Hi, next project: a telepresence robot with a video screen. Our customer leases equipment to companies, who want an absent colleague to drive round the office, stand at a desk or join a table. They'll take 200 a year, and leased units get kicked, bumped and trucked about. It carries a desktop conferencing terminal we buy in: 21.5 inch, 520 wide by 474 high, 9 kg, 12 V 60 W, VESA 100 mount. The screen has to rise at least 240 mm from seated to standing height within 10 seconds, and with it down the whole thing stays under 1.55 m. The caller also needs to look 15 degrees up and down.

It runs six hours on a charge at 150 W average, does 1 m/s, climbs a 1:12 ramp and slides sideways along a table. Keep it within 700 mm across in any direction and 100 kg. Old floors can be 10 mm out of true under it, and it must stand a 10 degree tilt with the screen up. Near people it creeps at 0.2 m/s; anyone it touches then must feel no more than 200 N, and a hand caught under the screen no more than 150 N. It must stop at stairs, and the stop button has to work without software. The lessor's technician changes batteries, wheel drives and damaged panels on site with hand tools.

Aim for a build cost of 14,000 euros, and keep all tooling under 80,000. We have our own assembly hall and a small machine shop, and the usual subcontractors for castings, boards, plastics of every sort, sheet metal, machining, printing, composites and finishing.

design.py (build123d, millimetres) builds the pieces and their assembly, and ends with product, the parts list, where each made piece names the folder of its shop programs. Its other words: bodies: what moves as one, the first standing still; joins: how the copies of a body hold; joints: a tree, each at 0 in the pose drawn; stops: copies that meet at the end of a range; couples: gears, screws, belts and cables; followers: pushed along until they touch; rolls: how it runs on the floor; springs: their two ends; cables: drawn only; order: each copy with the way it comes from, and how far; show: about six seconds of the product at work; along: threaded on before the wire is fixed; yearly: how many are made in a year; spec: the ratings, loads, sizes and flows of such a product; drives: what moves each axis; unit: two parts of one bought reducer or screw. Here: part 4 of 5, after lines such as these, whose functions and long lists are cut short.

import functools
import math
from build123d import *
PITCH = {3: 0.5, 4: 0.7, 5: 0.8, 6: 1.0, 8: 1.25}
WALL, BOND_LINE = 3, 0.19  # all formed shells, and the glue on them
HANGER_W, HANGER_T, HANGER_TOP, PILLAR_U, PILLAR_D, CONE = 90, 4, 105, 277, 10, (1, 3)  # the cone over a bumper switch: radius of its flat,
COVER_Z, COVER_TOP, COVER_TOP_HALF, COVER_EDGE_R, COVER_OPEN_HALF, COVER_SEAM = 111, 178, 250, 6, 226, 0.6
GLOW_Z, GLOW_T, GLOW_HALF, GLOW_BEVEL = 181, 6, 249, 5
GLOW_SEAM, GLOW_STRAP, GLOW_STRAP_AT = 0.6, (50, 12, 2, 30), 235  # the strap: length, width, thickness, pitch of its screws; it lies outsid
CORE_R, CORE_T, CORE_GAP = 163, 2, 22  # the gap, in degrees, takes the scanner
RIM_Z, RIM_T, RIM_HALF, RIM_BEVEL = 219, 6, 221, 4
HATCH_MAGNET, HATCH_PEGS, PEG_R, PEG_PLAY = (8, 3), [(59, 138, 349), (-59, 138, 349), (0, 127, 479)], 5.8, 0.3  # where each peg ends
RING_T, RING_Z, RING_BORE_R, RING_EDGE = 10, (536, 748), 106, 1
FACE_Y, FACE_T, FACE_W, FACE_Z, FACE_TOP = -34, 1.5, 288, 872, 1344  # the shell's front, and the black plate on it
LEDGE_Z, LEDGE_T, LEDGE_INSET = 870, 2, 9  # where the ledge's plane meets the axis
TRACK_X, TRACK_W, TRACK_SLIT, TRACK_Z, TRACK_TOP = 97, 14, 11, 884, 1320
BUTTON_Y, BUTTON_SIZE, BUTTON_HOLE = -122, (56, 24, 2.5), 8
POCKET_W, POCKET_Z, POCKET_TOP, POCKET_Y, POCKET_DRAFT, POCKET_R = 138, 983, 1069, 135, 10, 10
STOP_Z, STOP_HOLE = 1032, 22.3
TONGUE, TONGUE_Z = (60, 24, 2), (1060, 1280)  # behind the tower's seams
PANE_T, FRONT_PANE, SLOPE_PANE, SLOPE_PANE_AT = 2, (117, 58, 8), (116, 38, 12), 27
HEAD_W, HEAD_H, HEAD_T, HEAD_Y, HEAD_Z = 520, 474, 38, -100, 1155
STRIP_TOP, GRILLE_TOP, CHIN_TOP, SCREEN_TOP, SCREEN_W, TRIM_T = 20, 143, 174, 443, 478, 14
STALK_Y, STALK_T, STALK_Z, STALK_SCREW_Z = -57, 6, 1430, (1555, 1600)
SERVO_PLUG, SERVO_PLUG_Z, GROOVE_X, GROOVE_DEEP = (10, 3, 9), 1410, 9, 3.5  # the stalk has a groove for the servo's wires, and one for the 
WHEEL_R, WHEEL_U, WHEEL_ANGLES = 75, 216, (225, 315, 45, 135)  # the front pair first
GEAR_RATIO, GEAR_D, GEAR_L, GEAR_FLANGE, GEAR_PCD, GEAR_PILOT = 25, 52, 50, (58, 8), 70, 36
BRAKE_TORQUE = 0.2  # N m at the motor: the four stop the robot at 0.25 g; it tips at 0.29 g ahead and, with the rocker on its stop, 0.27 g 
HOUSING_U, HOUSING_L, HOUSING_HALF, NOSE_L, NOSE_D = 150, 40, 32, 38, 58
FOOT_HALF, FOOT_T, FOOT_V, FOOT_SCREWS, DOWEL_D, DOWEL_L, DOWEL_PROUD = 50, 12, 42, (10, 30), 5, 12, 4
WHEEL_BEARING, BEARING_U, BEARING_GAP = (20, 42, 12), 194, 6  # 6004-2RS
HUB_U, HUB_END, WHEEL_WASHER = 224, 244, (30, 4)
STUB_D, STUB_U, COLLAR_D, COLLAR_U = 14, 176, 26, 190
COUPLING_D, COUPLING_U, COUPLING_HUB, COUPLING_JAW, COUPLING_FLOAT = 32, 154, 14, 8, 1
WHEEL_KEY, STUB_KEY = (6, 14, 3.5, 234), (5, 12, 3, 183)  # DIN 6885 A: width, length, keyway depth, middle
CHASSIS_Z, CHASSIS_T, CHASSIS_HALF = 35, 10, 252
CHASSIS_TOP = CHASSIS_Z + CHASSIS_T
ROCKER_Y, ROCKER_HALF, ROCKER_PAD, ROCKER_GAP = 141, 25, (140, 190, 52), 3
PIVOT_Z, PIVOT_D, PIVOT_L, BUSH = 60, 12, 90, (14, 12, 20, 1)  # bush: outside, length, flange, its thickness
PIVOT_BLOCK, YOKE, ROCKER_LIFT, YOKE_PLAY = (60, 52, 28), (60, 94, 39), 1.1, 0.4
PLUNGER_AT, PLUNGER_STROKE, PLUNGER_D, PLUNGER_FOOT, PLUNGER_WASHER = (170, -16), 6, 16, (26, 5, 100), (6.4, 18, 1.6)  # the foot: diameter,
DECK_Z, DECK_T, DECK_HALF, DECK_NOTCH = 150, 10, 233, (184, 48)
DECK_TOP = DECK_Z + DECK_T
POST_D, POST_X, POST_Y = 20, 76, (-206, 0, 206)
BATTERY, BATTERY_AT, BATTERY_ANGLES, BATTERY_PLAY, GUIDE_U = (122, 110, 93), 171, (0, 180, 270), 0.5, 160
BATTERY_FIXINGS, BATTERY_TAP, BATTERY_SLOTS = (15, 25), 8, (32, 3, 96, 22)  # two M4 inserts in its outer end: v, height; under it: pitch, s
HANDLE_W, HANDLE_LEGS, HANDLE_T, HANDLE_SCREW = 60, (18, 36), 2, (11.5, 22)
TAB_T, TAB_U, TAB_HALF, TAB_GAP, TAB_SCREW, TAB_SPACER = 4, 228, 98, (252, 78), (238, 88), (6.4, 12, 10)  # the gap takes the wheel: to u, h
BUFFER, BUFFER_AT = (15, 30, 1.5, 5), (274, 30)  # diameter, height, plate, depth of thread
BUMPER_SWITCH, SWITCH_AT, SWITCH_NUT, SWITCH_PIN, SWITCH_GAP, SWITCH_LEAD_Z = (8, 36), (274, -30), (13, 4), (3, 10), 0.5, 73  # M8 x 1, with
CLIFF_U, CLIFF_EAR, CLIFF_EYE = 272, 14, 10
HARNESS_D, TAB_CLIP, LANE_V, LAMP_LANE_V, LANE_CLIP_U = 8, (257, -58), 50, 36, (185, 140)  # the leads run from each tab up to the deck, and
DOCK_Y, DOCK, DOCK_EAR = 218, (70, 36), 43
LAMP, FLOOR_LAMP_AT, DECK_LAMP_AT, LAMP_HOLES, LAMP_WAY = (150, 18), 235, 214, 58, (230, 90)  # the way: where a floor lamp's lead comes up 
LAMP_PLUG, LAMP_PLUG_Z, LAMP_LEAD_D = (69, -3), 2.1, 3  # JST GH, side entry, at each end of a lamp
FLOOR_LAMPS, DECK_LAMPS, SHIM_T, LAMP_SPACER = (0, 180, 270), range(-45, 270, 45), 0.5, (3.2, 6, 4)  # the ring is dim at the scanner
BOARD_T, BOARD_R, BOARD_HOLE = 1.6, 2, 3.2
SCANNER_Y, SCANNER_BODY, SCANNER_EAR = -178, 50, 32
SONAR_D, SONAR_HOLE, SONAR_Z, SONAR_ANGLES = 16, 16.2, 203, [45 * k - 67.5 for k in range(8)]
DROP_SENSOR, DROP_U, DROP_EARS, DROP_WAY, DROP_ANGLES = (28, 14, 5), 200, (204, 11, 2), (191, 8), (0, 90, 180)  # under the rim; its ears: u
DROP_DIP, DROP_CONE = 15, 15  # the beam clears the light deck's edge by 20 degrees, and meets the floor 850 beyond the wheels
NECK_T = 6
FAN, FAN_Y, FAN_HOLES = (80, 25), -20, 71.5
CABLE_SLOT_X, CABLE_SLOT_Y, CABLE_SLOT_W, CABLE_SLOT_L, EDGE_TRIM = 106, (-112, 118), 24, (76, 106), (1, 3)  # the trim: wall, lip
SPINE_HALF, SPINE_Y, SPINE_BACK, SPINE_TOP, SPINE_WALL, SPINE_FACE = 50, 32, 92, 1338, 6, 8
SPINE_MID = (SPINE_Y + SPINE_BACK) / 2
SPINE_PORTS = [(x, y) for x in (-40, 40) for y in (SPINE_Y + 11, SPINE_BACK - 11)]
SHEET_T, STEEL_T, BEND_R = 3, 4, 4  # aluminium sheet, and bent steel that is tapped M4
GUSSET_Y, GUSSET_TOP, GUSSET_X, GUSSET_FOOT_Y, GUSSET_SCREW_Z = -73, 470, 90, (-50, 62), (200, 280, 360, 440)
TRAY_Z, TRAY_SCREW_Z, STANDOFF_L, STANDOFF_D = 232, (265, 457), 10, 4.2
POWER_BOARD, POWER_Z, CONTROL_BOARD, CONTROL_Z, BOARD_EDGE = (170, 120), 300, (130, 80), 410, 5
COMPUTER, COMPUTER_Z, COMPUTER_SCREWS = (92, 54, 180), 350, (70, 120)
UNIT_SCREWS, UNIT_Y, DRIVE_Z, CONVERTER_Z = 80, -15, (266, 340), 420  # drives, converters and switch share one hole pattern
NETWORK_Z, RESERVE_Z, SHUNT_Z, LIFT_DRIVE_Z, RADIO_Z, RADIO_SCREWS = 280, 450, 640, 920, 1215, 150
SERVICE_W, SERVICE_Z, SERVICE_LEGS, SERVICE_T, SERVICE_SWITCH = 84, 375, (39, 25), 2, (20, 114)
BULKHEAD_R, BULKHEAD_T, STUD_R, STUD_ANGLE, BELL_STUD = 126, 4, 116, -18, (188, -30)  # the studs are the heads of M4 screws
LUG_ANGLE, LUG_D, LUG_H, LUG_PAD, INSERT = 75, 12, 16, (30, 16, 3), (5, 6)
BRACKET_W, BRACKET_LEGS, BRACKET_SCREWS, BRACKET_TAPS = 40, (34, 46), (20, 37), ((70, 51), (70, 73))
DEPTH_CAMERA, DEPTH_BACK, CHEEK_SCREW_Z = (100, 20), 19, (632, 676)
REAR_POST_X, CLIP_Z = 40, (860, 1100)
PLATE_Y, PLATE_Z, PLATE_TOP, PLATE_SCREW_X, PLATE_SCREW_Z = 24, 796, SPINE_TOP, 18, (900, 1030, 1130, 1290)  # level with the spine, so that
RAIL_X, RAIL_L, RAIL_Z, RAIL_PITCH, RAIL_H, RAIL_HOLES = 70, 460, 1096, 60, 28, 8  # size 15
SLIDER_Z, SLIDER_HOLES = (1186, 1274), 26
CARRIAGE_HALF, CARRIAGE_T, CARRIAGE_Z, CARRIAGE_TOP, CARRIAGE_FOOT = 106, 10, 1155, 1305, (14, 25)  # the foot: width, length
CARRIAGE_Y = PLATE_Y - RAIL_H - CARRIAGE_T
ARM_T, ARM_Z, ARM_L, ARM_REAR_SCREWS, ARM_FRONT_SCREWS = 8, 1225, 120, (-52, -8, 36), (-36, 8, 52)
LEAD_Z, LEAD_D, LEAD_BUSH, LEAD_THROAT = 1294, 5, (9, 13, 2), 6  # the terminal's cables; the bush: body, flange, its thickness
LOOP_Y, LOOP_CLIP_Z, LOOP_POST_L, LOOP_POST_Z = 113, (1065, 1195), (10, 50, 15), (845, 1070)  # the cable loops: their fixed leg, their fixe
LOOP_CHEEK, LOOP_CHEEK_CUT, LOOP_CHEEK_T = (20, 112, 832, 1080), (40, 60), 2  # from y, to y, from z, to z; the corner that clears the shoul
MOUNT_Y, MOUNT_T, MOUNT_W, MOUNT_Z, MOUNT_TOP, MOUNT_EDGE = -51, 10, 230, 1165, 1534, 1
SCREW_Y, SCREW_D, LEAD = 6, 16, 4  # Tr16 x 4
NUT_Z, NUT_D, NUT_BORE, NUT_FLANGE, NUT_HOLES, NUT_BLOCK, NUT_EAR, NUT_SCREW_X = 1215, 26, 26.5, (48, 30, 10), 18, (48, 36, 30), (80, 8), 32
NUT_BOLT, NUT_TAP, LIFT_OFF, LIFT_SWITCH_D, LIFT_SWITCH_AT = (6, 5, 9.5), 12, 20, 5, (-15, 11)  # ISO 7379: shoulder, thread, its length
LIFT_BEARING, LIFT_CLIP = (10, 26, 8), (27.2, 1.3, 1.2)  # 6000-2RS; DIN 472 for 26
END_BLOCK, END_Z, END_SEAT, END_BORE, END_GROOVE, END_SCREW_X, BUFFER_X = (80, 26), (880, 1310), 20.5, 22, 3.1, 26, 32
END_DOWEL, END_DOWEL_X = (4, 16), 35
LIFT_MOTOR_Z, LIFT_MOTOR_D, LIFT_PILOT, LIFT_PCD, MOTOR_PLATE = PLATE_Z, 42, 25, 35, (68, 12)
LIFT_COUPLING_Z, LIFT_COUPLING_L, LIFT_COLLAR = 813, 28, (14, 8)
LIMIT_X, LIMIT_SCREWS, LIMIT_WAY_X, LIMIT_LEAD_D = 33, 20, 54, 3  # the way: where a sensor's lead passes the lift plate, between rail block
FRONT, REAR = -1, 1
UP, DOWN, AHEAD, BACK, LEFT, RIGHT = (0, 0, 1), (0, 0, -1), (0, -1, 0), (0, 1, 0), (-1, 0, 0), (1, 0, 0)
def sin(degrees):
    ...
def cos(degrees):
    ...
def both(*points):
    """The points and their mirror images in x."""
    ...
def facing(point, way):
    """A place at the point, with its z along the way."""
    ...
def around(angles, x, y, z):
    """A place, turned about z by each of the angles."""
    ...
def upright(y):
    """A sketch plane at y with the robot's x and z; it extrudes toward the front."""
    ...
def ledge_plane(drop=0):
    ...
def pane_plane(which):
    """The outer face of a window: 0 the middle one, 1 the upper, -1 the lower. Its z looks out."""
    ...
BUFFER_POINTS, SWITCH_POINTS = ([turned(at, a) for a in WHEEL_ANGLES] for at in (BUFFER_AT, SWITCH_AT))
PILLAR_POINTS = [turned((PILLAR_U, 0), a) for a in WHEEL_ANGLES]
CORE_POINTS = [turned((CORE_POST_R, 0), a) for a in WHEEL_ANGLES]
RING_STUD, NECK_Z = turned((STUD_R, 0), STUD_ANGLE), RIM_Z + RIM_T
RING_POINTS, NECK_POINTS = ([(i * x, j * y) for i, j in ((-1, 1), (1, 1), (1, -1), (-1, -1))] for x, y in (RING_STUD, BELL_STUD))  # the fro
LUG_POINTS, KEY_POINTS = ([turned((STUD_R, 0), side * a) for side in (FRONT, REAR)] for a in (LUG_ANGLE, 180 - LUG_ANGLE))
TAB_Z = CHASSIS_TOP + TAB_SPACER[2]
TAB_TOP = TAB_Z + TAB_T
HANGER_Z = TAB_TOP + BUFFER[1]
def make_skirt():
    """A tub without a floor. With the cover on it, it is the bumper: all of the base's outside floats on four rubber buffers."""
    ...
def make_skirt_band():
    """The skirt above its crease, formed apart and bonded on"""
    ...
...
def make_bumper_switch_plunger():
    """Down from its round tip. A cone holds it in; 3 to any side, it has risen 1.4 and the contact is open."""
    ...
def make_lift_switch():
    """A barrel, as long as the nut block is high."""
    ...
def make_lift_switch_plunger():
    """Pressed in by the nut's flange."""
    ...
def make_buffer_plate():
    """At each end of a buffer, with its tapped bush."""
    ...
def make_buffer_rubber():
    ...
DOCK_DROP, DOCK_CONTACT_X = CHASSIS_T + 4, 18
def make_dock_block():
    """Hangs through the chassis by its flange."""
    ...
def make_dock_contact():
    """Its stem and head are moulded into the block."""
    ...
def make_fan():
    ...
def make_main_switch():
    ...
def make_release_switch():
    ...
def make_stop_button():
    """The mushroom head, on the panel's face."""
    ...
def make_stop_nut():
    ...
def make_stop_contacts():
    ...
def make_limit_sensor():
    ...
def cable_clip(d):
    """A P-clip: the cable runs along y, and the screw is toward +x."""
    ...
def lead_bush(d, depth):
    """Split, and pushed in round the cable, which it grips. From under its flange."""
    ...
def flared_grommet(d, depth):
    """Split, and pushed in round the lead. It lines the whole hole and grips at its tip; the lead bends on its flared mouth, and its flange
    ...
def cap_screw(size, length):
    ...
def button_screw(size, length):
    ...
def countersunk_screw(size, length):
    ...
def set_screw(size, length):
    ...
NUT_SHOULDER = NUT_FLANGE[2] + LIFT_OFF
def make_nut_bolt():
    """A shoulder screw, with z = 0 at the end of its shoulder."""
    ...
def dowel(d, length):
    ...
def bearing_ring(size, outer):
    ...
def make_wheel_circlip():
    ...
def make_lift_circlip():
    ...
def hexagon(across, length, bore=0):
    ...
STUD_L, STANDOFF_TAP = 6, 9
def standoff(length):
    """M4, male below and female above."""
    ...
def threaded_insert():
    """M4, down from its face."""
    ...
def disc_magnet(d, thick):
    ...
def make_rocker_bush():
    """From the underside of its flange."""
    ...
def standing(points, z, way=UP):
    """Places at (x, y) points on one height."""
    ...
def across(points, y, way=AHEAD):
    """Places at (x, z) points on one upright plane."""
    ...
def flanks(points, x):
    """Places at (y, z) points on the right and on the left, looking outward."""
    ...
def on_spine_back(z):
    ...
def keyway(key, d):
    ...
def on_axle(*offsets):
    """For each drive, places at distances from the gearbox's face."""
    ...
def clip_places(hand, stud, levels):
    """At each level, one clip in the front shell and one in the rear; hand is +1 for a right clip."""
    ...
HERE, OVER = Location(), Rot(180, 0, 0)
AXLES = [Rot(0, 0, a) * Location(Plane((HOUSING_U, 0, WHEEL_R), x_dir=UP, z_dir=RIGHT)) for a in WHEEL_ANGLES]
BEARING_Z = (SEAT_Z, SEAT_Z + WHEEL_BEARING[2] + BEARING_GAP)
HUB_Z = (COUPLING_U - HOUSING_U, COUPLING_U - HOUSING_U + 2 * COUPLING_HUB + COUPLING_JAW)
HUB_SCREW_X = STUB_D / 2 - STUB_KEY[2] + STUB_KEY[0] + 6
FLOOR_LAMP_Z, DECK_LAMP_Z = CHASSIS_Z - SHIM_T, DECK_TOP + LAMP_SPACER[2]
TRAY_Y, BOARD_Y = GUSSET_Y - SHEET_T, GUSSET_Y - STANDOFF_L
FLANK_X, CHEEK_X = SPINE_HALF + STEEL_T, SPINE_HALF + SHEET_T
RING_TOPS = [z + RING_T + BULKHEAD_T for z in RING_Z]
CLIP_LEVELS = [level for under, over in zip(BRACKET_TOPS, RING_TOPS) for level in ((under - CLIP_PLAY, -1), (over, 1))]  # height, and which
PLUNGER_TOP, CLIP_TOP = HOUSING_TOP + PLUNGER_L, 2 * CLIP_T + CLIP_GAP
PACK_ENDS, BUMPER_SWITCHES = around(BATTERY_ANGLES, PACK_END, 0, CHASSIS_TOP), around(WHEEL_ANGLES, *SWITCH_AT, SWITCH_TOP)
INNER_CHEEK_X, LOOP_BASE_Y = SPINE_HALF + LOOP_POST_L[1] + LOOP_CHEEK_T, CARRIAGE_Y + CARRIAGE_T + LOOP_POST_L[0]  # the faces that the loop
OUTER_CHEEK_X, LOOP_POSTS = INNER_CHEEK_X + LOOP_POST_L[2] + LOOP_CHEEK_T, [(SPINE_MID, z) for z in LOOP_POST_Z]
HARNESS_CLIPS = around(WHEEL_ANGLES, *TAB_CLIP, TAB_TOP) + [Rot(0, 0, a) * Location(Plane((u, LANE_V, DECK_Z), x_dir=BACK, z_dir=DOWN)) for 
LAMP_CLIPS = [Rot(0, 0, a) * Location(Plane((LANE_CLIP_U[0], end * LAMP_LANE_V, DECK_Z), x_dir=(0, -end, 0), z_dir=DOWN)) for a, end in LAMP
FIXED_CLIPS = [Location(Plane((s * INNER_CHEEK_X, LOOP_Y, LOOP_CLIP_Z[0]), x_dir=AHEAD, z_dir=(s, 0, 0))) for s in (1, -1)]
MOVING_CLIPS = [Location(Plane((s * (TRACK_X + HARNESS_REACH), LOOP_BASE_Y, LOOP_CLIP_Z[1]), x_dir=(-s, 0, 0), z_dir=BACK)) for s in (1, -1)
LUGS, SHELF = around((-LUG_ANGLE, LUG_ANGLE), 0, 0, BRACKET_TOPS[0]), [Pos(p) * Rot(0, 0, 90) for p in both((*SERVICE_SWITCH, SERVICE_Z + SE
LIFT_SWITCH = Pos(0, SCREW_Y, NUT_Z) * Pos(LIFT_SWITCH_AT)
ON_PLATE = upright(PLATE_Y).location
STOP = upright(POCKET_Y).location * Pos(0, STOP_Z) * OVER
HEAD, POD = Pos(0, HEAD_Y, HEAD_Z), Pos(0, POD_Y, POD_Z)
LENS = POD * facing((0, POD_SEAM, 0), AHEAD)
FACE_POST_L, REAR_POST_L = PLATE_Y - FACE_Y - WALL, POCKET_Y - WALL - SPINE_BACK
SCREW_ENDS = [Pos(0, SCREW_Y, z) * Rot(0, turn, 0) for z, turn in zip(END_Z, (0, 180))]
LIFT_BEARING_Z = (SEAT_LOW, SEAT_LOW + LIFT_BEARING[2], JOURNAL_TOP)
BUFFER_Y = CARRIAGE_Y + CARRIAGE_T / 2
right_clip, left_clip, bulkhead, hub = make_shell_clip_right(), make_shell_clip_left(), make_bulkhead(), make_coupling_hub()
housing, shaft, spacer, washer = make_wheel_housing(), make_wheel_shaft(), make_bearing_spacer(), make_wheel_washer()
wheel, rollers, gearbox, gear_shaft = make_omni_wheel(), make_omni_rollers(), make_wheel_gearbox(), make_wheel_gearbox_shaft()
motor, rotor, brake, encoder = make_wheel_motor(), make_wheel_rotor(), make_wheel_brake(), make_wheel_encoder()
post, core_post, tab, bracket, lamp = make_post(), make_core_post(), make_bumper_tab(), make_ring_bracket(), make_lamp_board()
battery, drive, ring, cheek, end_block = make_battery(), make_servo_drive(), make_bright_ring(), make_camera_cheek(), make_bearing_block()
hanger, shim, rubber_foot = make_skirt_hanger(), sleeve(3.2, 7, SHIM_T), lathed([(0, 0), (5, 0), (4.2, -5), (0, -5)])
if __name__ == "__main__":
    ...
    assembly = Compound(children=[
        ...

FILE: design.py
        Pos(0, ROCKER_Y, CHASSIS_TOP) * make_rocker_yoke(),  # Rocker yoke-1
        facing((0, ROCKER_Y - PIVOT_L / 2, PIVOT_Z), BACK) * dowel(PIVOT_D, PIVOT_L),  # Rocker pin-1
        Pos(0, ROCKER_Y + PIN_SCREW_Y, PIVOT_Z + PIVOT_D / 2 + 16) * set_screw(5, 16),  # Pin screw, thread lock-1
        *[facing((0, ROCKER_Y + s * PIVOT_BLOCK[1] / 2, PIVOT_Z), (0, s, 0)) * make_rocker_bush() for s in (FRONT, REAR)],  # Rocker bush
        *[p * button_screw(6, 20) for p in standing(BLOCK_POINTS, CHASSIS_Z, DOWN)],  # Rocker screw
        *[p * button_screw(6, 20) for p in standing(YOKE_POINTS, CHASSIS_Z, DOWN)],  # Yoke screw
        *[p * housing for p in AXLES],  # Wheel housing
        *[p * dowel(DOWEL_D, DOWEL_L) for p in standing(on_axles(FOOT_DOWELS), CHASSIS_TOP + DOWEL_PROUD - DOWEL_L)],  # Housing dowel
        *[p * cap_screw(6, 20) for p in standing(on_axles(FOOT_HOLES), CHASSIS_TOP + FOOT_T)],  # Housing screw
        *[p * shaft for p in AXLES],  # Wheel shaft
        *[p * bearing_ring(WHEEL_BEARING, False) for p in on_axle(*BEARING_Z)],  # Wheel bearing inner
        *[p * bearing_ring(WHEEL_BEARING, True) for p in on_axle(*BEARING_Z)],  # Wheel bearing outer
        *[p * spacer for p in on_axle(SEAT_Z + WHEEL_BEARING[2])],  # Bearing spacer
        *[p * make_wheel_circlip() for p in on_axle(GROOVE_Z)],  # Wheel circlip
        *[p * keyway(WHEEL_KEY, WHEEL_BEARING[0]) * make_wheel_key() for p in AXLES],  # Wheel key
        *[p * keyway(STUB_KEY, STUB_D) * make_coupling_key() for p in AXLES],  # Coupling key
        *[p * hub for p in on_axle(HUB_Z[0])],  # Motor hub
        *[p * make_coupling_spider() for p in on_axle(HUB_Z[0] + COUPLING_HUB + COUPLING_FLOAT / 2)],  # Coupling spider
        *[p * OVER * hub for p in on_axle(HUB_Z[1])],  # Shaft hub
        *[p * facing((HUB_SCREW_X, 0, 0), RIGHT) * set_screw(4, 6) for p in on_axle(HUB_Z[0] + COUPLING_HUB / 2, HUB_Z[1] - COUPLING_HUB / 2)],  # Hub screw, thread lock
        *[p * gearbox for p in AXLES],  # Wheel gearbox
        *[p * gear_shaft for p in AXLES],  # Wheel gearbox shaft
        *[p * motor for p in AXLES],  # Wheel motor
        *[p * rotor for p in AXLES],  # Wheel rotor
        *[p * brake for p in AXLES],  # Wheel brake
        *[p * encoder for p in AXLES],  # Wheel encoder
        *[axle * p * cap_screw(5, 16) for axle in AXLES for p in standing(GEAR_POINTS, -GEAR_FLANGE[1], DOWN)],  # Gearbox screw
        *[p * wheel for p in on_axle(WHEEL_U - HOUSING_U)],  # Omni wheel
        *[p * rollers for p in on_axle(WHEEL_U - HOUSING_U)],  # Omni wheel rollers
        *[p * washer for p in on_axle(HUB_END - HOUSING_U)],  # Wheel washer
        *[p * cap_screw(6, 20) for p in on_axle(HUB_END - HOUSING_U + WHEEL_WASHER[1])],  # Wheel screw, thread lock
        *[p * battery for p in around(BATTERY_ANGLES, BATTERY_AT, 0, CHASSIS_TOP)],  # Battery
        *[p * make_battery_handle() for p in PACK_ENDS],  # Battery handle
        *[p * button_screw(4, 10) for p in standing(HANDLE_POINTS, CHASSIS_TOP + HANDLE_T)],  # Handle screw, nylon patch
        *[p * facing((HANDLE_T, s * BATTERY_FIXINGS[0], BATTERY_FIXINGS[1]), RIGHT) * button_screw(4, 8) for p in PACK_ENDS for s in (-1, 1)],  # Battery screw, nylon patch
        *[p * sleeve(*TAB_SPACER) for p in standing(GUIDE_POINTS, CHASSIS_TOP)],  # Battery guide
        *[p * button_screw(6, 20) for p in standing(GUIDE_POINTS, CHASSIS_TOP + TAB_SPACER[2])],  # Guide screw, thread lock
        *[p * make_battery_plug() for p in around(BATTERY_ANGLES, PLUG_U, 0, CHASSIS_TOP)],  # Battery plug
        *[p * button_screw(4, 10) for p in standing(PLUG_POINTS, CHASSIS_TOP + EAR_T)],  # Battery plug screw
        *[p * sleeve(*TAB_SPACER) for p in standing(on_axles(TAB_HOLES), CHASSIS_TOP)],  # Tab spacer
        *[p * tab for p in around(WHEEL_ANGLES, 0, 0, TAB_Z)],  # Bumper tab
        *[p * button_screw(6, 20) for p in standing(on_axles(TAB_HOLES), TAB_TOP)],  # Tab screw, thread lock
        *[p * make_buffer_plate() for p in standing(BUFFER_POINTS, HANGER_Z, DOWN)],  # Buffer upper plate
        *[p * make_buffer_rubber() for p in standing(BUFFER_POINTS, TAB_TOP)],  # Buffer rubber
        *[p * make_buffer_plate() for p in standing(BUFFER_POINTS, TAB_TOP)],  # Buffer lower plate
        *[p * button_screw(4, 8) for p in standing(BUFFER_POINTS, TAB_Z, DOWN)],  # Buffer screw, nylon patch
        *[p * button_screw(4, 8) for p in standing(BUFFER_POINTS, HANGER_Z + HANGER_T)],  # Skirt screw, nylon patch
        *[p * make_bumper_switch() for p in BUMPER_SWITCHES],  # Bumper switch
        *[p * Pos(0, 0, SWITCH_GAP) * make_bumper_switch_plunger() for p in BUMPER_SWITCHES],  # Bumper switch plunger
        *[p * hexagon(*SWITCH_NUT, BUMPER_SWITCH[0]) for z in (TAB_Z - SWITCH_NUT[1], TAB_TOP) for p in standing(SWITCH_POINTS, z)],  # Bumper switch nut
        *[p * Rot(0, 0, 90) * make_cliff_sensor() for p in around(WHEEL_ANGLES, CLIFF_U, 0, TAB_TOP)],  # Cliff sensor
        *[p * button_screw(3, 6) for p in standing(on_axles(CLIFF_HOLES), TAB_TOP + EAR_T)],  # Cliff sensor screw
        *[p * cable_clip(HARNESS_D) for p in HARNESS_CLIPS],  # Harness clip
        *[p * Pos(HARNESS_REACH, 0, CLIP_TOP) * button_screw(4, 8) for p in HARNESS_CLIPS + MOVING_CLIPS],  # Harness screw, nylon patch
        *[p * cable_clip(LEAD_D) for p in LAMP_CLIPS],  # Lamp clip
        *[p * Pos(LEAD_REACH, 0, CLIP_TOP) * button_screw(4, 8) for p in LAMP_CLIPS],  # Lamp clip screw, nylon patch
        *[p * flared_grommet(LAMP_LEAD_D, CHASSIS_T) for p in standing(FLOOR_LAMP_WAYS, CHASSIS_Z, DOWN)],  # Lamp bush
        *[p * Rot(0, 0, 90) * OVER * lamp for p in around(FLOOR_LAMPS, FLOOR_LAMP_AT, 0, FLOOR_LAMP_Z)],  # Floor lamp
        *[p * Rot(0, 0, 90) * lamp for p in around(DECK_LAMPS, DECK_LAMP_AT, 0, DECK_LAMP_Z)],  # Deck lamp
        *[p * shim for p in standing(FLOOR_LAMP_POINTS, FLOOR_LAMP_Z)],  # Lamp washer
        *[p * sleeve(*LAMP_SPACER) for p in standing(DECK_LAMP_POINTS, DECK_TOP)],  # Lamp spacer
        *[p * button_screw(3, 8) for p in standing(FLOOR_LAMP_POINTS, FLOOR_LAMP_Z - BOARD_T, DOWN)],  # Lamp screw
        *[p * button_screw(3, 12) for p in standing(DECK_LAMP_POINTS, DECK_LAMP_Z + BOARD_T)],  # Deck lamp screw
        Pos(0, DOCK_Y, CHASSIS_TOP) * make_dock_block(),  # Dock block-1
        *[Pos(x, DOCK_Y, CHASSIS_TOP) * make_dock_contact() for x in (-DOCK_CONTACT_X, DOCK_CONTACT_X)],  # Dock contact
        *[p * button_screw(4, 10) for p in standing(DOCK_POINTS, CHASSIS_TOP + EAR_T)],  # Dock screw
        *[p * post for p in standing(POST_POINTS, CHASSIS_TOP)],  # Post
        *[p * button_screw(6, 20) for p in standing(POST_POINTS, CHASSIS_Z, DOWN)],  # Post screw
        HERE * make_skirt(),  # Skirt-1
        HERE * make_skirt_band(),  # Skirt band-1
        *[p * make_skirt_lap() for p in around((0, 90, 180, 270), 0, 0, 0)],  # Skirt lap
        HERE * make_skirt_panel(),  # Skirt panel-1
        *[p * hanger for p in around(WHEEL_ANGLES, 0, 0, 0)],  # Skirt hanger
        *[p * threaded_insert() for p in standing(PILLAR_POINTS, COVER_Z)],  # Pillar insert
        *[p * cap_screw(4, 8) for p in standing(PILLAR_POINTS, COVER_Z)],  # Pillar screw, nylon patch
        Pos(0, 0, DECK_Z) * make_deck(),  # Deck-1
        *[p * make_rocker_bush() for p in standing(PLUNGER_POINTS, DECK_TOP)],  # Plunger bush
        *[p * make_rocker_plunger() for p in standing(PLUNGER_POINTS, HOUSING_TOP)],  # Rocker plunger
        *[p * make_rocker_spring() for p in standing(PLUNGER_POINTS, SPRING_Z)],  # Rocker spring
        *[p * sleeve(*PLUNGER_WASHER) for p in standing(PLUNGER_POINTS, PLUNGER_TOP)],  # Plunger washer
        *[p * button_screw(6, 12) for p in standing(PLUNGER_POINTS, PLUNGER_TOP + PLUNGER_WASHER[2])],  # Plunger screw, thread lock
        *[Pos(x, 0, DECK_Z) * Rot(0, 0, 90) * edge_trim(CABLE_SLOT_L[0]) for x in (CABLE_SLOT_X, -CABLE_SLOT_X)],  # Side slot trim
        Pos(0, CABLE_SLOT_Y[0], DECK_Z) * edge_trim(CABLE_SLOT_L[1]),  # Front slot trim-1
        Pos(0, CABLE_SLOT_Y[1], DECK_Z) * edge_trim(CABLE_SLOT_L[1]),  # Rear slot trim-1
        *[Pos(x, y, DECK_TOP + (STEEL_T if y == POST_Y[1] else 0)) * button_screw(6, 25) for x, y in POST_POINTS],  # Deck screw
        HERE * make_spine(),  # Spine-1
        *[p * cap_screw(8, 30) for p in standing(SPINE_PORTS, DECK_Z, DOWN)],  # Spine screw
        HERE * make_gusset_right(),  # Gusset right-1
        HERE * make_gusset_left(),  # Gusset left-1
        *[p * cap_screw(5, 10) for p in flanks([(SPINE_MID, z) for z in GUSSET_SCREW_Z], FLANK_X)],  # Gusset screw, thread lock
        *[p * cap_screw(6, 12) for p in standing(GUSSET_POINTS, DECK_TOP + STEEL_T)],  # Gusset foot screw, thread lock
        *[p * core_post for p in standing(CORE_POINTS, DECK_TOP)],  # Core post
        *[p * cap_screw(5, 20) for p in standing(CORE_POINTS, DECK_Z, DOWN)],  # Core post screw
        Pos(0, SCANNER_Y, DECK_TOP) * make_scanner(),  # Laser scanner-1
        *[p * button_screw(4, 10) for p in standing(SCANNER_POINTS, DECK_TOP + EAR_T)],  # Scanner screw
        Pos(0, FAN_Y, DECK_TOP) * make_fan(),  # Fan-1
        *[p * cap_screw(4, 30) for p in standing(FAN_POINTS, DECK_TOP + FAN[1])],  # Fan screw
        HERE * make_base_cover_right(),  # Base cover right-1
        HERE * make_base_cover_left(),  # Base cover left-1
        HERE * make_vent_panel(),  # Vent panel-1
        *[p * make_cover_clip_right() for p in around((90, 270), *COVER_STUD, COVER_Z)],  # Cover clip right
        *[p * make_cover_clip_left() for p in around((90, 270), -COVER_STUD[0], COVER_STUD[1], COVER_Z)],  # Cover clip left
        Pos(0, 0, GLOW_Z) * make_light_deck_right(),  # Light deck right-1
        Pos(0, 0, GLOW_Z) * make_light_deck_left(),  # Light deck left-1
        *[Pos(0, y, GLOW_Z + GLOW_T) * make_light_strap() for y in (GLOW_STRAP_AT, -GLOW_STRAP_AT)],  # Light strap
        *[p * button_screw(4, 8) for p in standing(STRAP_POINTS, GLOW_Z + GLOW_T + GLOW_STRAP[2])],  # Strap screw, nylon patch
        HERE * make_slot_core(),  # Slot core-1
        *[p * Rot(0, 90, 0) * make_sonar() for p in around(SONAR_ANGLES, CORE_R, 0, SONAR_Z)],  # Sonar
        *[p * make_drop_sensor() for p in around(DROP_ANGLES, DROP_U, 0, RIM_Z)],  # Drop sensor
        *[p * button_screw(3, 6) for p in standing(DROP_POINTS, RIM_Z - DROP_EARS[2], DOWN)],  # Drop sensor screw
        Pos(0, 0, RIM_Z) * make_bell_rim(),  # Bell rim-1
        Pos(0, 0, NECK_Z) * make_bell_neck(),  # Bell neck-1
        *[p * cap_screw(5, 20) for p in standing(CORE_POINTS, NECK_Z + NECK_T)],  # Rim screw, nylon patch
        *[p * cap_screw(4, 12) for p in standing(NECK_POINTS, NECK_Z + NECK_T)],  # Neck screw, nylon patch
        upright(GUSSET_Y).location * make_tray(),  # Tray-1
        *[p * button_screw(4, 8) for p in across(TRAY_POINTS, TRAY_Y)],  # Tray screw, thread lock
        *[p * sleeve(3, STANDOFF_D, STANDOFF_L) for p in across(STANDOFF_POINTS, GUSSET_Y)],  # Board standoff
        upright(BOARD_Y).location * Pos(0, POWER_Z) * make_power_board(),  # Power board-1
        upright(BOARD_Y).location * Pos(0, CONTROL_Z) * make_control_board(),  # Control board-1
        *[p * button_screw(3, 8) for p in across(STANDOFF_POINTS, BOARD_Y - BOARD_T)],  # Board screw
        upright(GUSSET_Y).location * Pos(0, COMPUTER_Z) * OVER * make_computer(),  # Computer-1
        *[p * button_screw(4, 8) for p in across(COMPUTER_POINTS, TRAY_Y)],  # Computer screw, thread lock
        *[p * drive for p in flanks([(UNIT_Y, z) for z in DRIVE_Z], FLANK_X) + [on_spine_back(LIFT_DRIVE_Z)]],  # Servo drive
        flanks([(UNIT_Y, CONVERTER_Z)], FLANK_X)[0] * make_converter(),  # Terminal converter-1
        flanks([(UNIT_Y, CONVERTER_Z)], FLANK_X)[1] * make_converter(),  # Computer converter-1
        *[p * button_screw(4, 8) for p in flanks(UNIT_POINTS, FLANK_X + EAR_T)],  # Unit screw, thread lock
        on_spine_back(NETWORK_Z) * make_network_switch(),  # Network switch-1
        on_spine_back(RESERVE_Z) * make_reserve_battery(),  # Reserve battery-1
        on_spine_back(SHUNT_Z) * make_shunt_regulator(),  # Shunt regulator-1
        on_spine_back(RADIO_Z) * make_access_point(),  # Access point-1
        *[p * button_screw(4, 10) for p in across(BACK_UNIT_POINTS, SPINE_BACK + EAR_T, BACK)],  # Rear unit screw, nylon patch
        HERE * make_service_bracket(),  # Service bracket-1
        *[p * button_screw(4, 8) for p in across(SERVICE_POINTS, SPINE_BACK + SERVICE_T, BACK)],  # Service screw, thread lock

        SHELF[0] * make_main_switch(),  # Main switch-1
        SHELF[1] * make_release_switch(),  # Release switch-1
        *[Pos(s * SPINE_HALF, SPINE_MID, z) * Rot(0, 0, 90 - s * 90) * bracket for z in BRACKET_TOPS for s in (1, -1)],  # Ring bracket
        *[p * cap_screw(5, 10) for top in BRACKET_TOPS for p in flanks([(SPINE_MID, top - z) for z in BRACKET_SCREWS], FLANK_X)],  # Bracket screw, thread lock
        *[Pos(0, 0, z + dz) * bulkhead for z in RING_Z for dz in (-BULKHEAD_T, RING_T)],  # Bulkhead
        *[p * button_screw(4, 8) for z in RING_Z for p in standing(both(*BRACKET_TAPS), z)],  # Bulkhead screw, thread lock
        *[Pos(0, 0, z) * ring for z in RING_Z],  # Bright ring
        *[p * cap_screw(4, 8) for under, over in zip(BRACKET_TOPS, RING_TOPS) for p in standing(RING_POINTS, under, DOWN) + standing(RING_POINTS, over)],  # Ring screw, nylon patch
        *[p * cap_screw(4, 8) for p in standing(KEY_POINTS, BRACKET_TOPS[0], DOWN)],  # Key screw, nylon patch
        *[p * right_clip for p in clip_places(1, RING_STUD, CLIP_LEVELS)],  # Shell clip right
        *[p * left_clip for p in clip_places(-1, RING_STUD, CLIP_LEVELS)],  # Shell clip left
        *[p * make_bell_clip_right() for p in clip_places(1, BELL_STUD, [(NECK_Z + NECK_T, 1)])],  # Bell clip right
        *[p * make_bell_clip_left() for p in clip_places(-1, BELL_STUD, [(NECK_Z + NECK_T, 1)])],  # Bell clip left
        HERE * make_bell_front(),  # Bell front-1
        HERE * make_bell_rear(),  # Bell rear-1
        *[p * make_bell_lug() for p in LUGS],  # Bell lug
        *[p * threaded_insert() for p in standing(LUG_POINTS, BRACKET_TOPS[0])],  # Lug insert
        *[p * cap_screw(4, 25) for p in standing(LUG_POINTS, RING_TOPS[0])],  # Bell screw, nylon patch
        HERE * make_hatch_sill(),  # Hatch sill-1
        HERE * make_hatch(),  # Hatch-1
        *[p * disc_magnet(*HATCH_MAGNET) for p in PEGS],  # Hatch magnet
        *[p * Pos(0, 0, -HATCH_MAGNET[1]) * disc_magnet(*HATCH_MAGNET) for p in PEGS],  # Sill magnet
        *[Location(Plane.YZ.offset(x)) * cheek for x in (SPINE_HALF, -CHEEK_X)],  # Camera cheek
        *[p * cap_screw(5, 10) for p in flanks([(SPINE_MID, z) for z in CHEEK_SCREW_Z], CHEEK_X)],  # Cheek screw, thread lock
        *[depth_camera_plane(which).location * make_depth_camera() for which in (-1, 0, 1)],  # Depth camera
        *[p * button_screw(3, 8) for p in flanks(DEPTH_POINTS, CHEEK_X)],  # Depth camera screw
        HERE * make_waist_front(),  # Waist front-1
        HERE * make_waist_rear(),  # Waist rear-1
        HERE * make_sensor_bezel(),  # Sensor bezel-1
        pane_plane(0).offset(-PANE_T).location * make_front_window(),  # Front window-1
        *[pane_plane(which).offset(-PANE_T).location * make_slope_window() for which in (-1, 1)],  # Slope window
        upright(SPINE_Y).location * make_lift_plate(),  # Lift plate-1
        *[p * countersunk_screw(6, 16) for p in across(PLATE_POINTS, PLATE_Y)],  # Lift plate screw
        *[ON_PLATE * Pos(p) * make_rail() for p in both((RAIL_X, RAIL_Z))],  # Rail
        *[p * cap_screw(4, 16) for p in across(RAIL_POINTS, PLATE_Y - RAIL_WEB)],  # Rail screw
        *[ON_PLATE * Pos(p) * make_rail_block() for p in SLIDER_CENTRES],  # Rail block
        upright(CARRIAGE_Y + CARRIAGE_T).location * make_carriage(),  # Carriage-1
        *[p * cap_screw(4, 14) for p in across(SLIDER_POINTS, CARRIAGE_Y)],  # Carriage screw
        *[Pos(x, CARRIAGE_Y, z) * make_lift_arm() for x, z in both((TRACK_X, ARM_Z))],  # Lift arm
        *[p * cap_screw(4, 20) for p in across(ARM_REAR_POINTS, CARRIAGE_Y + CARRIAGE_T, BACK)],  # Arm screw
        *[p * end_block for p in SCREW_ENDS],  # Bearing block
        Pos(0, SCREW_Y, LIFT_MOTOR_Z) * make_motor_plate(),  # Motor plate-1
        *[p * cap_screw(5, 45) for p in across(END_POINTS, CARRIAGE_Y)],  # Block screw
        *[p * dowel(*END_DOWEL) for p in across(END_DOWEL_POINTS, SPINE_Y)],  # Block dowel
        *[p * rubber_foot for z, way in zip(END_Z, (DOWN, UP)) for p in standing(both((BUFFER_X, BUFFER_Y)), z, way)],  # Lift buffer
        Pos(0, SCREW_Y, 0) * make_lead_screw(),  # Lead screw-1
        *[Pos(0, SCREW_Y, z) * bearing_ring(LIFT_BEARING, False) for z in LIFT_BEARING_Z],  # Lift bearing inner
        *[Pos(0, SCREW_Y, z) * bearing_ring(LIFT_BEARING, True) for z in LIFT_BEARING_Z],  # Lift bearing outer
        *[p * Pos(0, 0, -END_GROOVE - LIFT_CLIP[1]) * make_lift_circlip() for p in SCREW_ENDS],  # Lift circlip
        Pos(0, SCREW_Y, COLLAR_Z) * make_screw_collar(),  # Screw collar-1
        Pos(0, SCREW_Y, COLLAR_Z - 5) * hexagon(16, 5, 10),  # Bearing nut, thread lock-1
        Pos(0, SCREW_Y, NUT_Z) * make_lead_nut(),  # Lead nut-1
        Pos(0, SCREW_Y, NUT_Z) * make_nut_block(),  # Nut block-1
        *[p * make_nut_bolt() for p in standing(both((NUT_HOLES, SCREW_Y)), NUT_Z, DOWN)],  # Nut bolt, thread lock
        LIFT_SWITCH * make_lift_switch(),  # Lift switch-1
        LIFT_SWITCH * make_lift_switch_plunger(),  # Lift switch plunger-1
        *[p * cap_screw(5, 16) for p in across(NUT_POINTS, CARRIAGE_Y - NUT_EAR[1])],  # Nut block screw
        Pos(0, SCREW_Y, LIFT_COUPLING_Z) * make_lift_coupling(),  # Lift coupling-1
        *[facing((11, SCREW_Y, z), RIGHT) * set_screw(4, 8) for z in SET_SCREW_Z],  # Coupling screw, thread lock
        Pos(0, SCREW_Y, LIFT_MOTOR_Z) * make_lift_motor(),  # Lift motor-1
        Pos(0, SCREW_Y, LIFT_MOTOR_Z) * make_lift_motor_shaft(),  # Lift motor shaft-1
        *[Pos(0, SCREW_Y, 0) * p * cap_screw(4, 20) for p in standing(LIFT_MOTOR_POINTS, LIFT_MOTOR_Z + MOTOR_PLATE[1])],  # Lift motor screw
        *[ON_PLATE * Pos(LIMIT_X, z) * make_limit_sensor() for z in LIMIT_Z],  # Limit sensor
        *[p * cap_screw(3, 16) for p in across(LIMIT_POINTS, PLATE_Y - SENSOR_H)],  # Limit sensor screw
        *[p * flared_grommet(LIMIT_LEAD_D, PLATE_T) for p in across(LIMIT_WAYS, PLATE_Y)],  # Lift plate grommet
        *[p * Pos(LEAD_REACH, 0) * Rot(0, 0, 180) * cable_clip(LEAD_D) for p in flanks([(SPINE_MID, z) for z in CLIP_Z], SPINE_HALF)],  # Cable clip
        *[p * button_screw(4, 8) for p in flanks([(SPINE_MID, z) for z in CLIP_Z], SPINE_HALF + CLIP_TOP)],  # Clip screw, nylon patch
        *[p * lead_bush(LEAD_D, CARRIAGE_T - 2) for p in across(LEAD_POINTS, CARRIAGE_Y)],  # Lead bush
        *[p * standoff(LOOP_POST_L[0]) for p in across(LOOP_POINTS, CARRIAGE_Y + CARRIAGE_T, BACK)],  # Clip standoff
        *[p * standoff(LOOP_POST_L[1]) for p in flanks(LOOP_POSTS, SPINE_HALF)],  # Loop standoff
        *[p * standoff(LOOP_POST_L[2]) for p in flanks(LOOP_POSTS, INNER_CHEEK_X)],  # Cheek standoff
        *[Location(Plane.YZ.offset(x)) * make_loop_cheek() for face in (INNER_CHEEK_X, OUTER_CHEEK_X) for x in (face - LOOP_CHEEK_T, -face)],  # Loop cheek
        *[p * button_screw(4, 8) for p in flanks(LOOP_POSTS, OUTER_CHEEK_X)],  # Loop cheek screw, nylon patch
        *[p * cable_clip(HARNESS_D) for p in FIXED_CLIPS + MOVING_CLIPS],  # Loop clip
        *[p * button_screw(4, 12) for p in flanks([LOOP_SCREW], INNER_CHEEK_X + CLIP_TOP)],  # Loop clip screw
        *[p * OVER * hexagon(7, 5, 4) for p in flanks([LOOP_SCREW], INNER_CHEEK_X - LOOP_CHEEK_T)],  # Loop clip nut
        *[p * standoff(FACE_POST_L) for p in across(FACE_POINTS, PLATE_Y)],  # Face standoff
        *[p * standoff(REAR_POST_L) for p in across(both((REAR_POST_X, STOP_Z)), SPINE_BACK, BACK)],  # Rear standoff
        HERE * make_tower_front(),  # Tower front-1
        *[Pos(0, 0, z) * Rot(0, turn, 0) * make_seam_tongue() for z in TONGUE_Z for turn in (0, 180)],  # Seam tongue
        upright(FACE_Y).location * make_tower_face(),  # Tower face-1
        *[p * button_screw(4, 10) for p in across(FACE_POINTS, FACE_Y - FACE_T)],  # Face screw, nylon patch
        ledge_plane().location * make_ledge_plate(),  # Ledge plate-1
        ledge_plane().location * Pos(0, BUTTON_Y, LEDGE_T) * make_ledge_keypad(),  # Ledge keypad-1
        HERE * make_tower_rear(),  # Tower rear-1
        HERE * make_tower_panel(),  # Tower panel-1
        *[p * button_screw(4, 10) for p in across(both((REAR_POST_X, STOP_Z)), POCKET_Y, BACK)],  # Panel screw, nylon patch
        STOP * make_stop_button(),  # Stop button-1
        STOP * make_stop_nut(),  # Stop button nut-1
        STOP * make_stop_contacts(),  # Stop button contacts-1
        upright(MOUNT_Y + MOUNT_T).location * make_mounting_plate(),  # Mounting plate-1
        *[p * countersunk_screw(4, 20) for p in across(ARM_FRONT_POINTS, MOUNT_Y)],  # Mounting screw
        *[p * countersunk_screw(4, 16) for p in across(VESA_POINTS, MOUNT_Y + MOUNT_T, BACK)],  # Terminal screw
        upright(MOUNT_Y + MOUNT_T).location * make_plug_cover(),  # Plug cover-1
        *[p * countersunk_screw(4, 20) for p in across(PLUG_COVER_POINTS, MOUNT_Y + MOUNT_T, BACK)],  # Plug cover screw, nylon patch
        HEAD * make_terminal_case(),  # Terminal case-1
        HEAD * make_terminal_top_bezel(),  # Terminal top bezel-1
        HEAD * make_terminal_chin(),  # Terminal chin-1
        HEAD * make_terminal_grille(),  # Terminal grille-1
        HEAD * make_terminal_screen(),  # Terminal screen-1
        HEAD * make_terminal_codec(),  # Terminal codec-1
        *[HEAD * p * make_terminal_speaker() for p in across(SPEAKER_POINTS, TRIM_T - 2, BACK)],  # Terminal speaker
        POD * make_camera_stalk(),  # Camera stalk-1
        *[p * button_screw(4, 10) for p in across(STALK_POINTS, STALK_Y + STALK_T - STALK_SINK, BACK)],  # Stalk screw, nylon patch
        POD * make_servo_holder(),  # Servo holder-1
        POD * make_tilt_servo(),  # Tilt servo-1
        POD * make_tilt_servo_shaft(),  # Tilt servo shaft-1
        Pos(GROOVE_X, STALK_Y + STALK_T, SERVO_PLUG_Z) * make_servo_plug(),  # Servo plug-1
        USB * make_camera_plug(),  # Camera plug-1
        POD * make_pod_right(),  # Pod right-1
        POD * make_pod_left(),  # Pod left-1
        LENS * make_camera_module(),  # Camera module-1
        LENS * make_lens_ring(),  # Lens ring-1
    ])


# ---------------------------------------------------------------- Product

def made(material, finish, *names, folder=None, **more):
    return {name: {"folder": folder or name.lower().replace(" ", "_"), "material": material, "finish": finish, **more} for name in names}


def standard(size, *names, **more):
    return {name: {"bought": size, **more} for name in names}


def unit(sold_as, *parts, **more):
    """A bought unit. Each part: name, material, finish, grams, and its threads if it has any."""
    return {name: {"bought": sold_as, "material": material, "finish": finish, "grams": grams, **({"threads": threads[0]} if threads else {}), **more} for name, material, finish, grams, *threads in parts}


def threads(size, points, way, depth, male=False, pitch=None):
    """Threads that run from the points along the way."""
    return [{"male": male, "d": size, "pitch": pitch or PITCH[size], "from": list(p), "to": [a + depth * b for a, b in zip(p, way)]} for p in points]


def standoff_unit(name, length):
    return unit(f"male-female hexagon standoff M4 x {length:g} + {STUD_L}, 7 across flats, brass",
                (name, "brass C360", "nickel", round(0.33 * length), threads(4, [(0, 0, 0)], DOWN, STUD_L, True) + threads(4, [(0, 0, length)], DOWN, STANDOFF_TAP)))


def copies(name, last, first=1):
    return [f"{name}-{k}" for k in range(first, last + 1)]


def share(k, *names, each=1):
    """The copies that belong to the k-th of several like groups."""
    return [copy for name in names for copy in copies(name, k * each, (k - 1) * each + 1)]


def one(*names):
    return share(1, *names)


def put(what, way=None, travel=40):
    what = [what] if isinstance(what, str) else what
    return {"put": what, "from": [round(v, 4) for v in way], "travel": travel} if way else {"put": what}


def group(name, steps, way=None, travel=40, path=None):
    """What is built aside, and then put in as one."""
    return [{"group": name, "steps": steps}, {"put": ["@" + name], "path": path} if path else put("@" + name, way, travel)]


def radial(angle, sign=1):
    return sign * cos(angle), sign * sin(angle), 0


def both_sides(name, each, first=1):
    """Screws on the right, then as many on the left."""
    return [put(copies(name, first + each - 1, first), RIGHT, 20), put(copies(name, first + 2 * each - 1, first + each), LEFT, 20)]


ALUMINIUM, STEEL, SHEET_ALUMINIUM = "aluminium 6061-T6", "mild steel S235", "aluminium 5052-H32"
GREY, DARK, BLACK, SILVER, ANODISED = "#5a5956 paint", "#2c2c2e plastic", "#151517 plastic", "#c9c8c4 plastic", "#151517 anodised aluminium"
WHEELS = ("front left omni wheel", "front right omni wheel", "rear right omni wheel", "rear left omni wheel")
HANDS = ("right", "left")
GEAR_MOTOR = ("Wheel gearbox", "Wheel gearbox shaft", "Wheel motor", "Wheel rotor", "Wheel brake", "Wheel encoder")
TERMINAL = one("Terminal case", "Terminal top bezel", "Terminal chin", "Terminal grille", "Terminal screen", "Terminal codec") + copies("Terminal speaker", 2)
ROCKER_SWING = round(math.degrees(math.asin(ROCKER_LIFT / (PIVOT_BLOCK[0] / 2))), 1)  # on an uneven floor

PIECES = {
    **made("ABS", DARK, "Skirt", "Skirt band", "Skirt lap"),
    **made("ABS", GREY, "Base cover right", "Base cover left", "Bell front", "Bell rear", "Hatch", "Hatch sill", "Tower front", "Tower rear", "Tower panel"),
    **made("ABS", BLACK, "Waist front", "Waist rear", "Sensor bezel", "Slot core", "Bell neck", "Ledge plate", "Tower face", "Loop cheek"),
    **made("ABS", BLACK, "Shell clip right", "Shell clip left", "Bell clip right", "Bell clip left", "Seam tongue"),
    **made("PA12", GREY, "Vent panel"),
    **made("PA12", DARK, "Skirt panel"),
    **made("PA12", BLACK, "Bell lug", "Camera stalk", "Servo holder", "Pod right", "Pod left", "Skirt hanger", "Cover clip right", "Cover clip left", "Plug cover"),
    **made("acrylic", "#e9f2dc plastic", "Light deck right", "Light deck left"),
    **made("acrylic", "#0b0b10 plastic", "Front window", "Slope window"),
    **made(STEEL, "zinc steel", "Chassis", "Chassis tail", "Rocker", "Battery handle", "Bumper tab", "Gusset right", "Gusset left", "Ring bracket", "Service bracket", "Light strap"),
    **made("steel C45", "blackened steel", "Wheel shaft", "Bearing spacer", "Wheel washer", "Screw collar", "Rocker plunger"),
    **made("spring steel", "steel", "Rocker spring"),
    **made(ALUMINIUM, "aluminium", "Deck", "Wheel housing", "Rocker block", "Rocker yoke", "Post", "Core post", "Bell rim", "Bright ring", "Lens ring"),
    **made(ALUMINIUM, ANODISED, "Lift plate", "Carriage", "Lift arm", "Mounting plate", "Bearing block", "Motor plate", "Nut block"),
    **made("aluminium 6063-T6", "aluminium", "Spine"),
    **made(SHEET_ALUMINIUM, "aluminium", "Tray", "Camera cheek"),
    **made(SHEET_ALUMINIUM, ANODISED, "Bulkhead"),
    **made("FR4", "green plastic", "Power board", "Control board"),
    **made("FR4", "white plastic", "Floor lamp", "Deck lamp", folder="lamp_board"),
    **unit(f"brushless servo gear motor 24 V 150 W, planetary gearbox {GEAR_RATIO}:1, spring brake {BRAKE_TORQUE} N m, encoder 1000 lines",
           ("Wheel gearbox", "steel C45", "steel", 420), ("Wheel gearbox shaft", "steel C45", "steel", 290), ("Wheel motor", "steel C45", "black paint", 400),
           ("Wheel rotor", "steel C45", "steel", 200), ("Wheel brake", "steel C45", "zinc steel", 180), ("Wheel encoder", "ABS", BLACK, 15)),
    **unit("omni wheel 150 mm, two rows of polyurethane rollers, 60 kg, bore 20 with keyway", ("Omni wheel", ALUMINIUM, "aluminium", 800), ("Omni wheel rollers", "TPU", "#3a3a3c plastic", 260)),
    **unit("jaw coupling 32 x 36, bores 14 with keyways, 12 N m",
           *[(name, ALUMINIUM, "aluminium", 28, threads(4, [(COUPLING_D / 2, 0, COUPLING_HUB / 2)], LEFT, COUPLING_D / 2 - STUB_D / 2 - 2.3)) for name in ("Motor hub", "Shaft hub")],
           ("Coupling spider", "TPU", "red plastic", 4)),
    **unit("parallel key DIN6885 A 6 x 6 x 14, steel C45", ("Wheel key", "steel C45", "steel", 3.6)),
    **unit("parallel key DIN6885 A 5 x 5 x 12, steel C45", ("Coupling key", "steel C45", "steel", 2.1)),
    **unit("bore circlip DIN 472 42 x 1.75, groove 44.5 x 1.85", ("Wheel circlip", "spring steel", "blackened steel", 5.4), flexible=True),
    **unit("bore circlip DIN 472 26 x 1.2, groove 27.2 x 1.3", ("Lift circlip", "spring steel", "blackened steel", 1.6), flexible=True),
    **unit("flanged composite bush 12 x 14 x 12, flange 20", *[(name, "phosphor bronze", "bronze", 5) for name in ("Rocker bush", "Plunger bush")]),
    **unit("large or penny washer ISO7093 M6, 18 x 1.6, zinc steel", ("Plunger washer", STEEL, "zinc steel", 2.8)),
    **unit("lithium-ion battery 25.2 V 15 Ah with protection board, thermistor and enable input",
           ("Battery", "ABS", "#20242c plastic", 2700, threads(4, [(BATTERY[0] / 2, s * BATTERY_FIXINGS[0], BATTERY_FIXINGS[1]) for s in (-1, 1)], LEFT, BATTERY_TAP))),
    **unit("blind-mate battery plug, floating, two poles and an enable pin, 30 V 40 A", ("Battery plug", "PA6-GF30", BLACK, 22)),
    **unit("NiMH battery 24 V 0.8 Ah, twenty AAA cells, with resettable fuse", ("Reserve battery", "ABS", "#20242c plastic", 280)),
    **unit("rubber buffer mount 15 x 30 M4, two tapped holes, 55 Shore A, 2.1 N/mm in shear", ("Buffer rubber", "rubber", "black rubber", 5.3),
           *[(name, STEEL, "zinc steel", 2.3, threads(4, [(0, 0, 0)], UP, BUFFER[3])) for name in ("Buffer upper plate", "Buffer lower plate")]),
    **unit("aluminium round spacer M6 x 10, plain, outside 12", *[(name, ALUMINIUM, "aluminium", 2.2) for name in ("Tab spacer", "Battery guide")]),
    **unit("round spacer M3 x 4, bore 3.2, outside 6, nylon", ("Lamp spacer", "PA6", "white plastic", 0.1)),
    **unit("rubber edge trim for 10 mm plate, cut to length", ("Side slot trim", "rubber", "black rubber", 4), *[(name, "rubber", "black rubber", 6) for name in ("Front slot trim", "Rear slot trim")]),
    **unit("split rubber bush for a 5 mm cable in a 9 mm hole", ("Lead bush", "rubber", "black rubber", 0.8)),
    **unit("split rubber grommet with a flared mouth, for a 3 mm cable in a 12 mm hole, 10 mm plate", ("Lamp bush", "rubber", "black rubber", 1.4)),
    **unit("split rubber grommet with a flared mouth, for a 3 mm cable in a 12 mm hole, 8 mm plate", ("Lift plate grommet", "rubber", "black rubber", 1.1)),
    **unit("plunger switch M8 x 36 with ball tip and two nuts, 30 V 0.5 A, closed while pressed, opens after 1.4 mm of its 2.3",
           ("Bumper switch", "brass C360", "nickel", 10, threads(BUMPER_SWITCH[0], [(0, 0, -BUMPER_SWITCH[1])], UP, BUMPER_SWITCH[1] / 2, True, 1)), ("Bumper switch plunger", "stainless steel 303", "steel", 0.5),
           ("Bumper switch nut", "brass C360", "nickel", 3, threads(BUMPER_SWITCH[0], [(0, 0, 0)], UP, SWITCH_NUT[1], False, 1))),
    **unit("plunger switch 5 x 30, 24 V 0.1 A, closed while pressed, opens after 1 mm", ("Lift switch", "stainless steel 303", "steel", 3), ("Lift switch plunger", "stainless steel 303", "steel", 0.2)),
    **unit("infrared cliff sensor 5 V", ("Cliff sensor", "ABS", BLACK, 4)),
    **unit("charging contact block 30 V 20 A", ("Dock block", "PA6", BLACK, 80), ("Dock contact", "copper", "nickel", 13)),
    **unit("laser scanner 12 V 4 W, 10 m, Ethernet", ("Laser scanner", "PC", BLACK, 130)),
    **unit("ultrasonic range sensor 5 V, 16 mm, RS-485", ("Sonar", "ABS", BLACK, 6)),
    **unit(f"time-of-flight range sensor 5 V, 4 m, RS-485, cone of {DROP_CONE} degrees, aimed {DROP_DIP} down", ("Drop sensor", "ABS", BLACK, 4)),
    **unit("depth camera 5 V 2 W, USB", ("Depth camera", ALUMINIUM, BLACK, 75, [t for s in (-1, 1) for t in threads(3, [(s * DEPTH_CAMERA[0] / 2, y, 0) for y in (-5, 5)], (-s, 0, 0), 7)])),
    **unit("fan 80 x 25, 12 V 2 W", ("Fan", "PBT-GF30", BLACK, 85)),
    **unit("fanless computer 12 V 35 W with inertial sensor and CAN", ("Computer", ALUMINIUM, "#202022 paint", 1100, threads(4, [(x, y, 0) for x, y in grid(*COMPUTER_SCREWS)], UP, 7))),
    **unit("servo drive 24 V 10 A, 25 A peak, CAN, with safe torque off, separately fed brake output, brake release input and limit inputs", ("Servo drive", ALUMINIUM, "#30507a paint", 140)),
    **unit("shunt regulator for a 24 V drive supply, 31.5 V, with its resistor: 300 W for 10 s, 25 W for ever", ("Shunt regulator", ALUMINIUM, "aluminium", 240)),
    **unit("DC converter 24 V to 12 V 100 W", *[(name, ALUMINIUM, "aluminium", 220) for name in ("Terminal converter",)]),
    **unit("DC converter 24 V to 12 V 80 W", ("Computer converter", ALUMINIUM, "aluminium", 220)),
    **unit("Ethernet switch, 5 ports, 12 V 3 W", ("Network switch", ALUMINIUM, "#30507a paint", 160)),
    **unit("wireless access point 12 V 9 W", ("Access point", "ABS", "white plastic", 420)),
    **unit("snap-in rocker switch 32 x 25, two poles, 30 V 16 A", ("Main switch", "PA6", BLACK, 16)),
    **unit("snap-in rocker switch 32 x 25, two poles, changeover, momentary, 30 V 16 A", ("Release switch", "PA6", "yellow plastic", 18)),
    **unit("emergency stop button 22 mm, latching, three normally closed contacts",
           ("Stop button", "PA6", "#c0281e plastic", 20, threads(22, [(0, 0, -0.5)], DOWN, 13, True, 1.5)), ("Stop button nut", "PA6", BLACK, 4, threads(22, [(0, 0, -WALL)], DOWN, 6, False, 1.5)), ("Stop button contacts", "PA6", BLACK, 30)),
    **unit("inductive proximity sensor 24 V, 4 mm range on any metal, sensing sideways", ("Limit sensor", "PBT-GF30", "orange plastic", 10)),
    **unit("nylon P-clip 5 mm, 10 wide, M4, black", *[(name, "PA6", BLACK, 0.6) for name in ("Cable clip", "Lamp clip")], flexible=True),
    **unit("nylon P-clip 8 mm, 10 wide, M4, black", *[(name, "PA6", BLACK, 0.75) for name in ("Harness clip", "Loop clip")], flexible=True),
    **unit(f"shoulder screw {NUT_BOLT[0]} x {NUT_SHOULDER}, M{NUT_BOLT[1]}, ISO 7379, 12.9",
           ("Nut bolt, thread lock", "alloy steel 42CrMo4", "blackened steel", 10.4, threads(NUT_BOLT[1], [(0, 0, -2.4)], DOWN, NUT_BOLT[2] - 2.4, True))),
    **unit("self-adhesive keypad, three keys", ("Ledge keypad", "PC", SILVER, 4)),
    **unit(f"profile rail size 15 x {RAIL_L} with two blocks", ("Rail", "bearing steel 100Cr6", "steel", 660),
           ("Rail block", "bearing steel 100Cr6", "steel", 180, threads(4, [(x, y, RAIL_H) for x, y in grid(SLIDER_HOLES, SLIDER_HOLES)], DOWN, 5))),
    **unit(f"lead screw Tr{SCREW_D} x {LEAD}, self-locking, with machined ends and a flanged polymer nut",
           ("Lead screw", "stainless steel 303", "steel", 640, threads(10, [(0, 0, COLLAR_Z - 8)], UP, 10, True, 1)), ("Lead nut", "acetal (POM)", "#e6dcb4 plastic", 24)),
    **unit("flexible beam coupling 25 x 28, bores 8", ("Lift coupling", ALUMINIUM, "aluminium", 32, threads(4, [(12.5, 0, z - LIFT_COUPLING_Z) for z in SET_SCREW_Z], LEFT, 8.5))),
    **unit("brushless servo gear motor 24 V 60 W, planetary 4:1, with encoder",
           ("Lift motor", "steel C45", "black paint", 780, threads(4, [(x, y, 0) for x, y in LIFT_MOTOR_POINTS], DOWN, 10)), ("Lift motor shaft", "steel C45", "steel", 16)),

    **unit("video conferencing terminal, 21.5 inch, 12 V 60 W, with a USB-C socket for its camera",
           ("Terminal case", "PC-ABS", BLACK, 3900, threads(4, [(x, HEAD_BACK, z - HEAD_Z) for x, z in VESA_POINTS], AHEAD, 9) + threads(4, [(x, STALK_Y - HEAD_Y, z - HEAD_Z) for x, z in STALK_POINTS + PLUG_COVER_POINTS], AHEAD, 7)),
           ("Terminal top bezel", "PC-ABS", SILVER, 250), ("Terminal chin", ALUMINIUM, SILVER, 130), ("Terminal grille", "PC-ABS", "#b4b2ac plastic", 220),
           ("Terminal screen", "glass", "#11141a plastic", 3600), ("Terminal codec", "FR4", "green plastic", 600), ("Terminal speaker", STEEL, "black paint", 110)),
    **unit("camera module 1080p with autofocus lens, 5 V, USB", ("Camera module", "PC", "#0b0b10 plastic", 12)),
    **unit("right-angle USB-C plug with flat lead", ("Camera plug", "PVC", BLACK, 2)),
    **unit("sub-micro servo 5 V, 0.06 N m, with potentiometer", ("Tilt servo", "PA6", "blue plastic", 4), ("Tilt servo shaft", "PA6", "white plastic", 0.2)),
    **unit("wire-to-wire connector, three poles, 1.25 mm pitch", ("Servo plug", "PA6", "white plastic", 0.3)),
    **standoff_unit("Face standoff", FACE_POST_L), **standoff_unit("Rear standoff", REAR_POST_L),
    **standoff_unit("Clip standoff", LOOP_POST_L[0]), **standoff_unit("Loop standoff", LOOP_POST_L[1]), **standoff_unit("Cheek standoff", LOOP_POST_L[2]),
    **standard("BEARING 6004", "Wheel bearing inner", "Wheel bearing outer"),
    **standard("BEARING 6000", "Lift bearing inner", "Lift bearing outer"),
    **standard(f"ISO2338 {PIVOT_D}x{PIVOT_L}", "Rocker pin"),
    **standard(f"ISO2338 {DOWEL_D}x{DOWEL_L}", "Housing dowel"),
    **standard("ISO2338 {}x{}".format(*END_DOWEL), "Block dowel"),
    **standard(f"INSERT M4x{INSERT[1]}", "Lug insert", "Pillar insert"),
    **standard("ISO10511 M4", "Loop clip nut"),
    **standard("ISO4035 M10x1", "Bearing nut, thread lock"),
    **standard("NYLON M3", "Lamp washer"),
    **standard(f"STANDOFF M3x{STANDOFF_L}", "Board standoff"),
    **standard("MAGNET {}x{}".format(*HATCH_MAGNET), "Hatch magnet", "Sill magnet"),
    **standard("FOOT 10x5", "Lift buffer"),
    **standard("ISO4026 M4x6", "Hub screw, thread lock"),
    **standard("ISO4026 M4x8", "Coupling screw, thread lock"),
    **standard("ISO4026 M5x16", "Pin screw, thread lock"),
    **standard("ISO7380 M3x6", "Cliff sensor screw", "Drop sensor screw"),
    **standard("ISO7380 M3x8", "Lamp screw", "Board screw", "Depth camera screw"),
    **standard("ISO7380 M3x12", "Deck lamp screw"),
    **standard("ISO7380 M4x8", "Tray screw, thread lock", "Computer screw, thread lock", "Unit screw, thread lock", "Service screw, thread lock", "Bulkhead screw, thread lock", "Clip screw, nylon patch",
               "Buffer screw, nylon patch", "Skirt screw, nylon patch", "Battery screw, nylon patch", "Harness screw, nylon patch", "Lamp clip screw, nylon patch", "Loop cheek screw, nylon patch", "Strap screw, nylon patch"),
    **standard("ISO7380 M4x10", "Dock screw", "Battery plug screw", "Scanner screw", "Handle screw, nylon patch", "Rear unit screw, nylon patch"),
    **standard("ISO7380 M4x10", "Face screw, nylon patch", "Panel screw, nylon patch", "Stalk screw, nylon patch", finish="blackened steel"),
    **standard("ISO7380 M4x12", "Loop clip screw"),
    **standard("ISO7380 M6x12", "Plunger screw, thread lock"),
    **standard("ISO7380 M6x20", "Rocker screw", "Yoke screw", "Post screw", "Tab screw, thread lock", "Guide screw, thread lock"),
    **standard("ISO7380 M6x25", "Deck screw"),
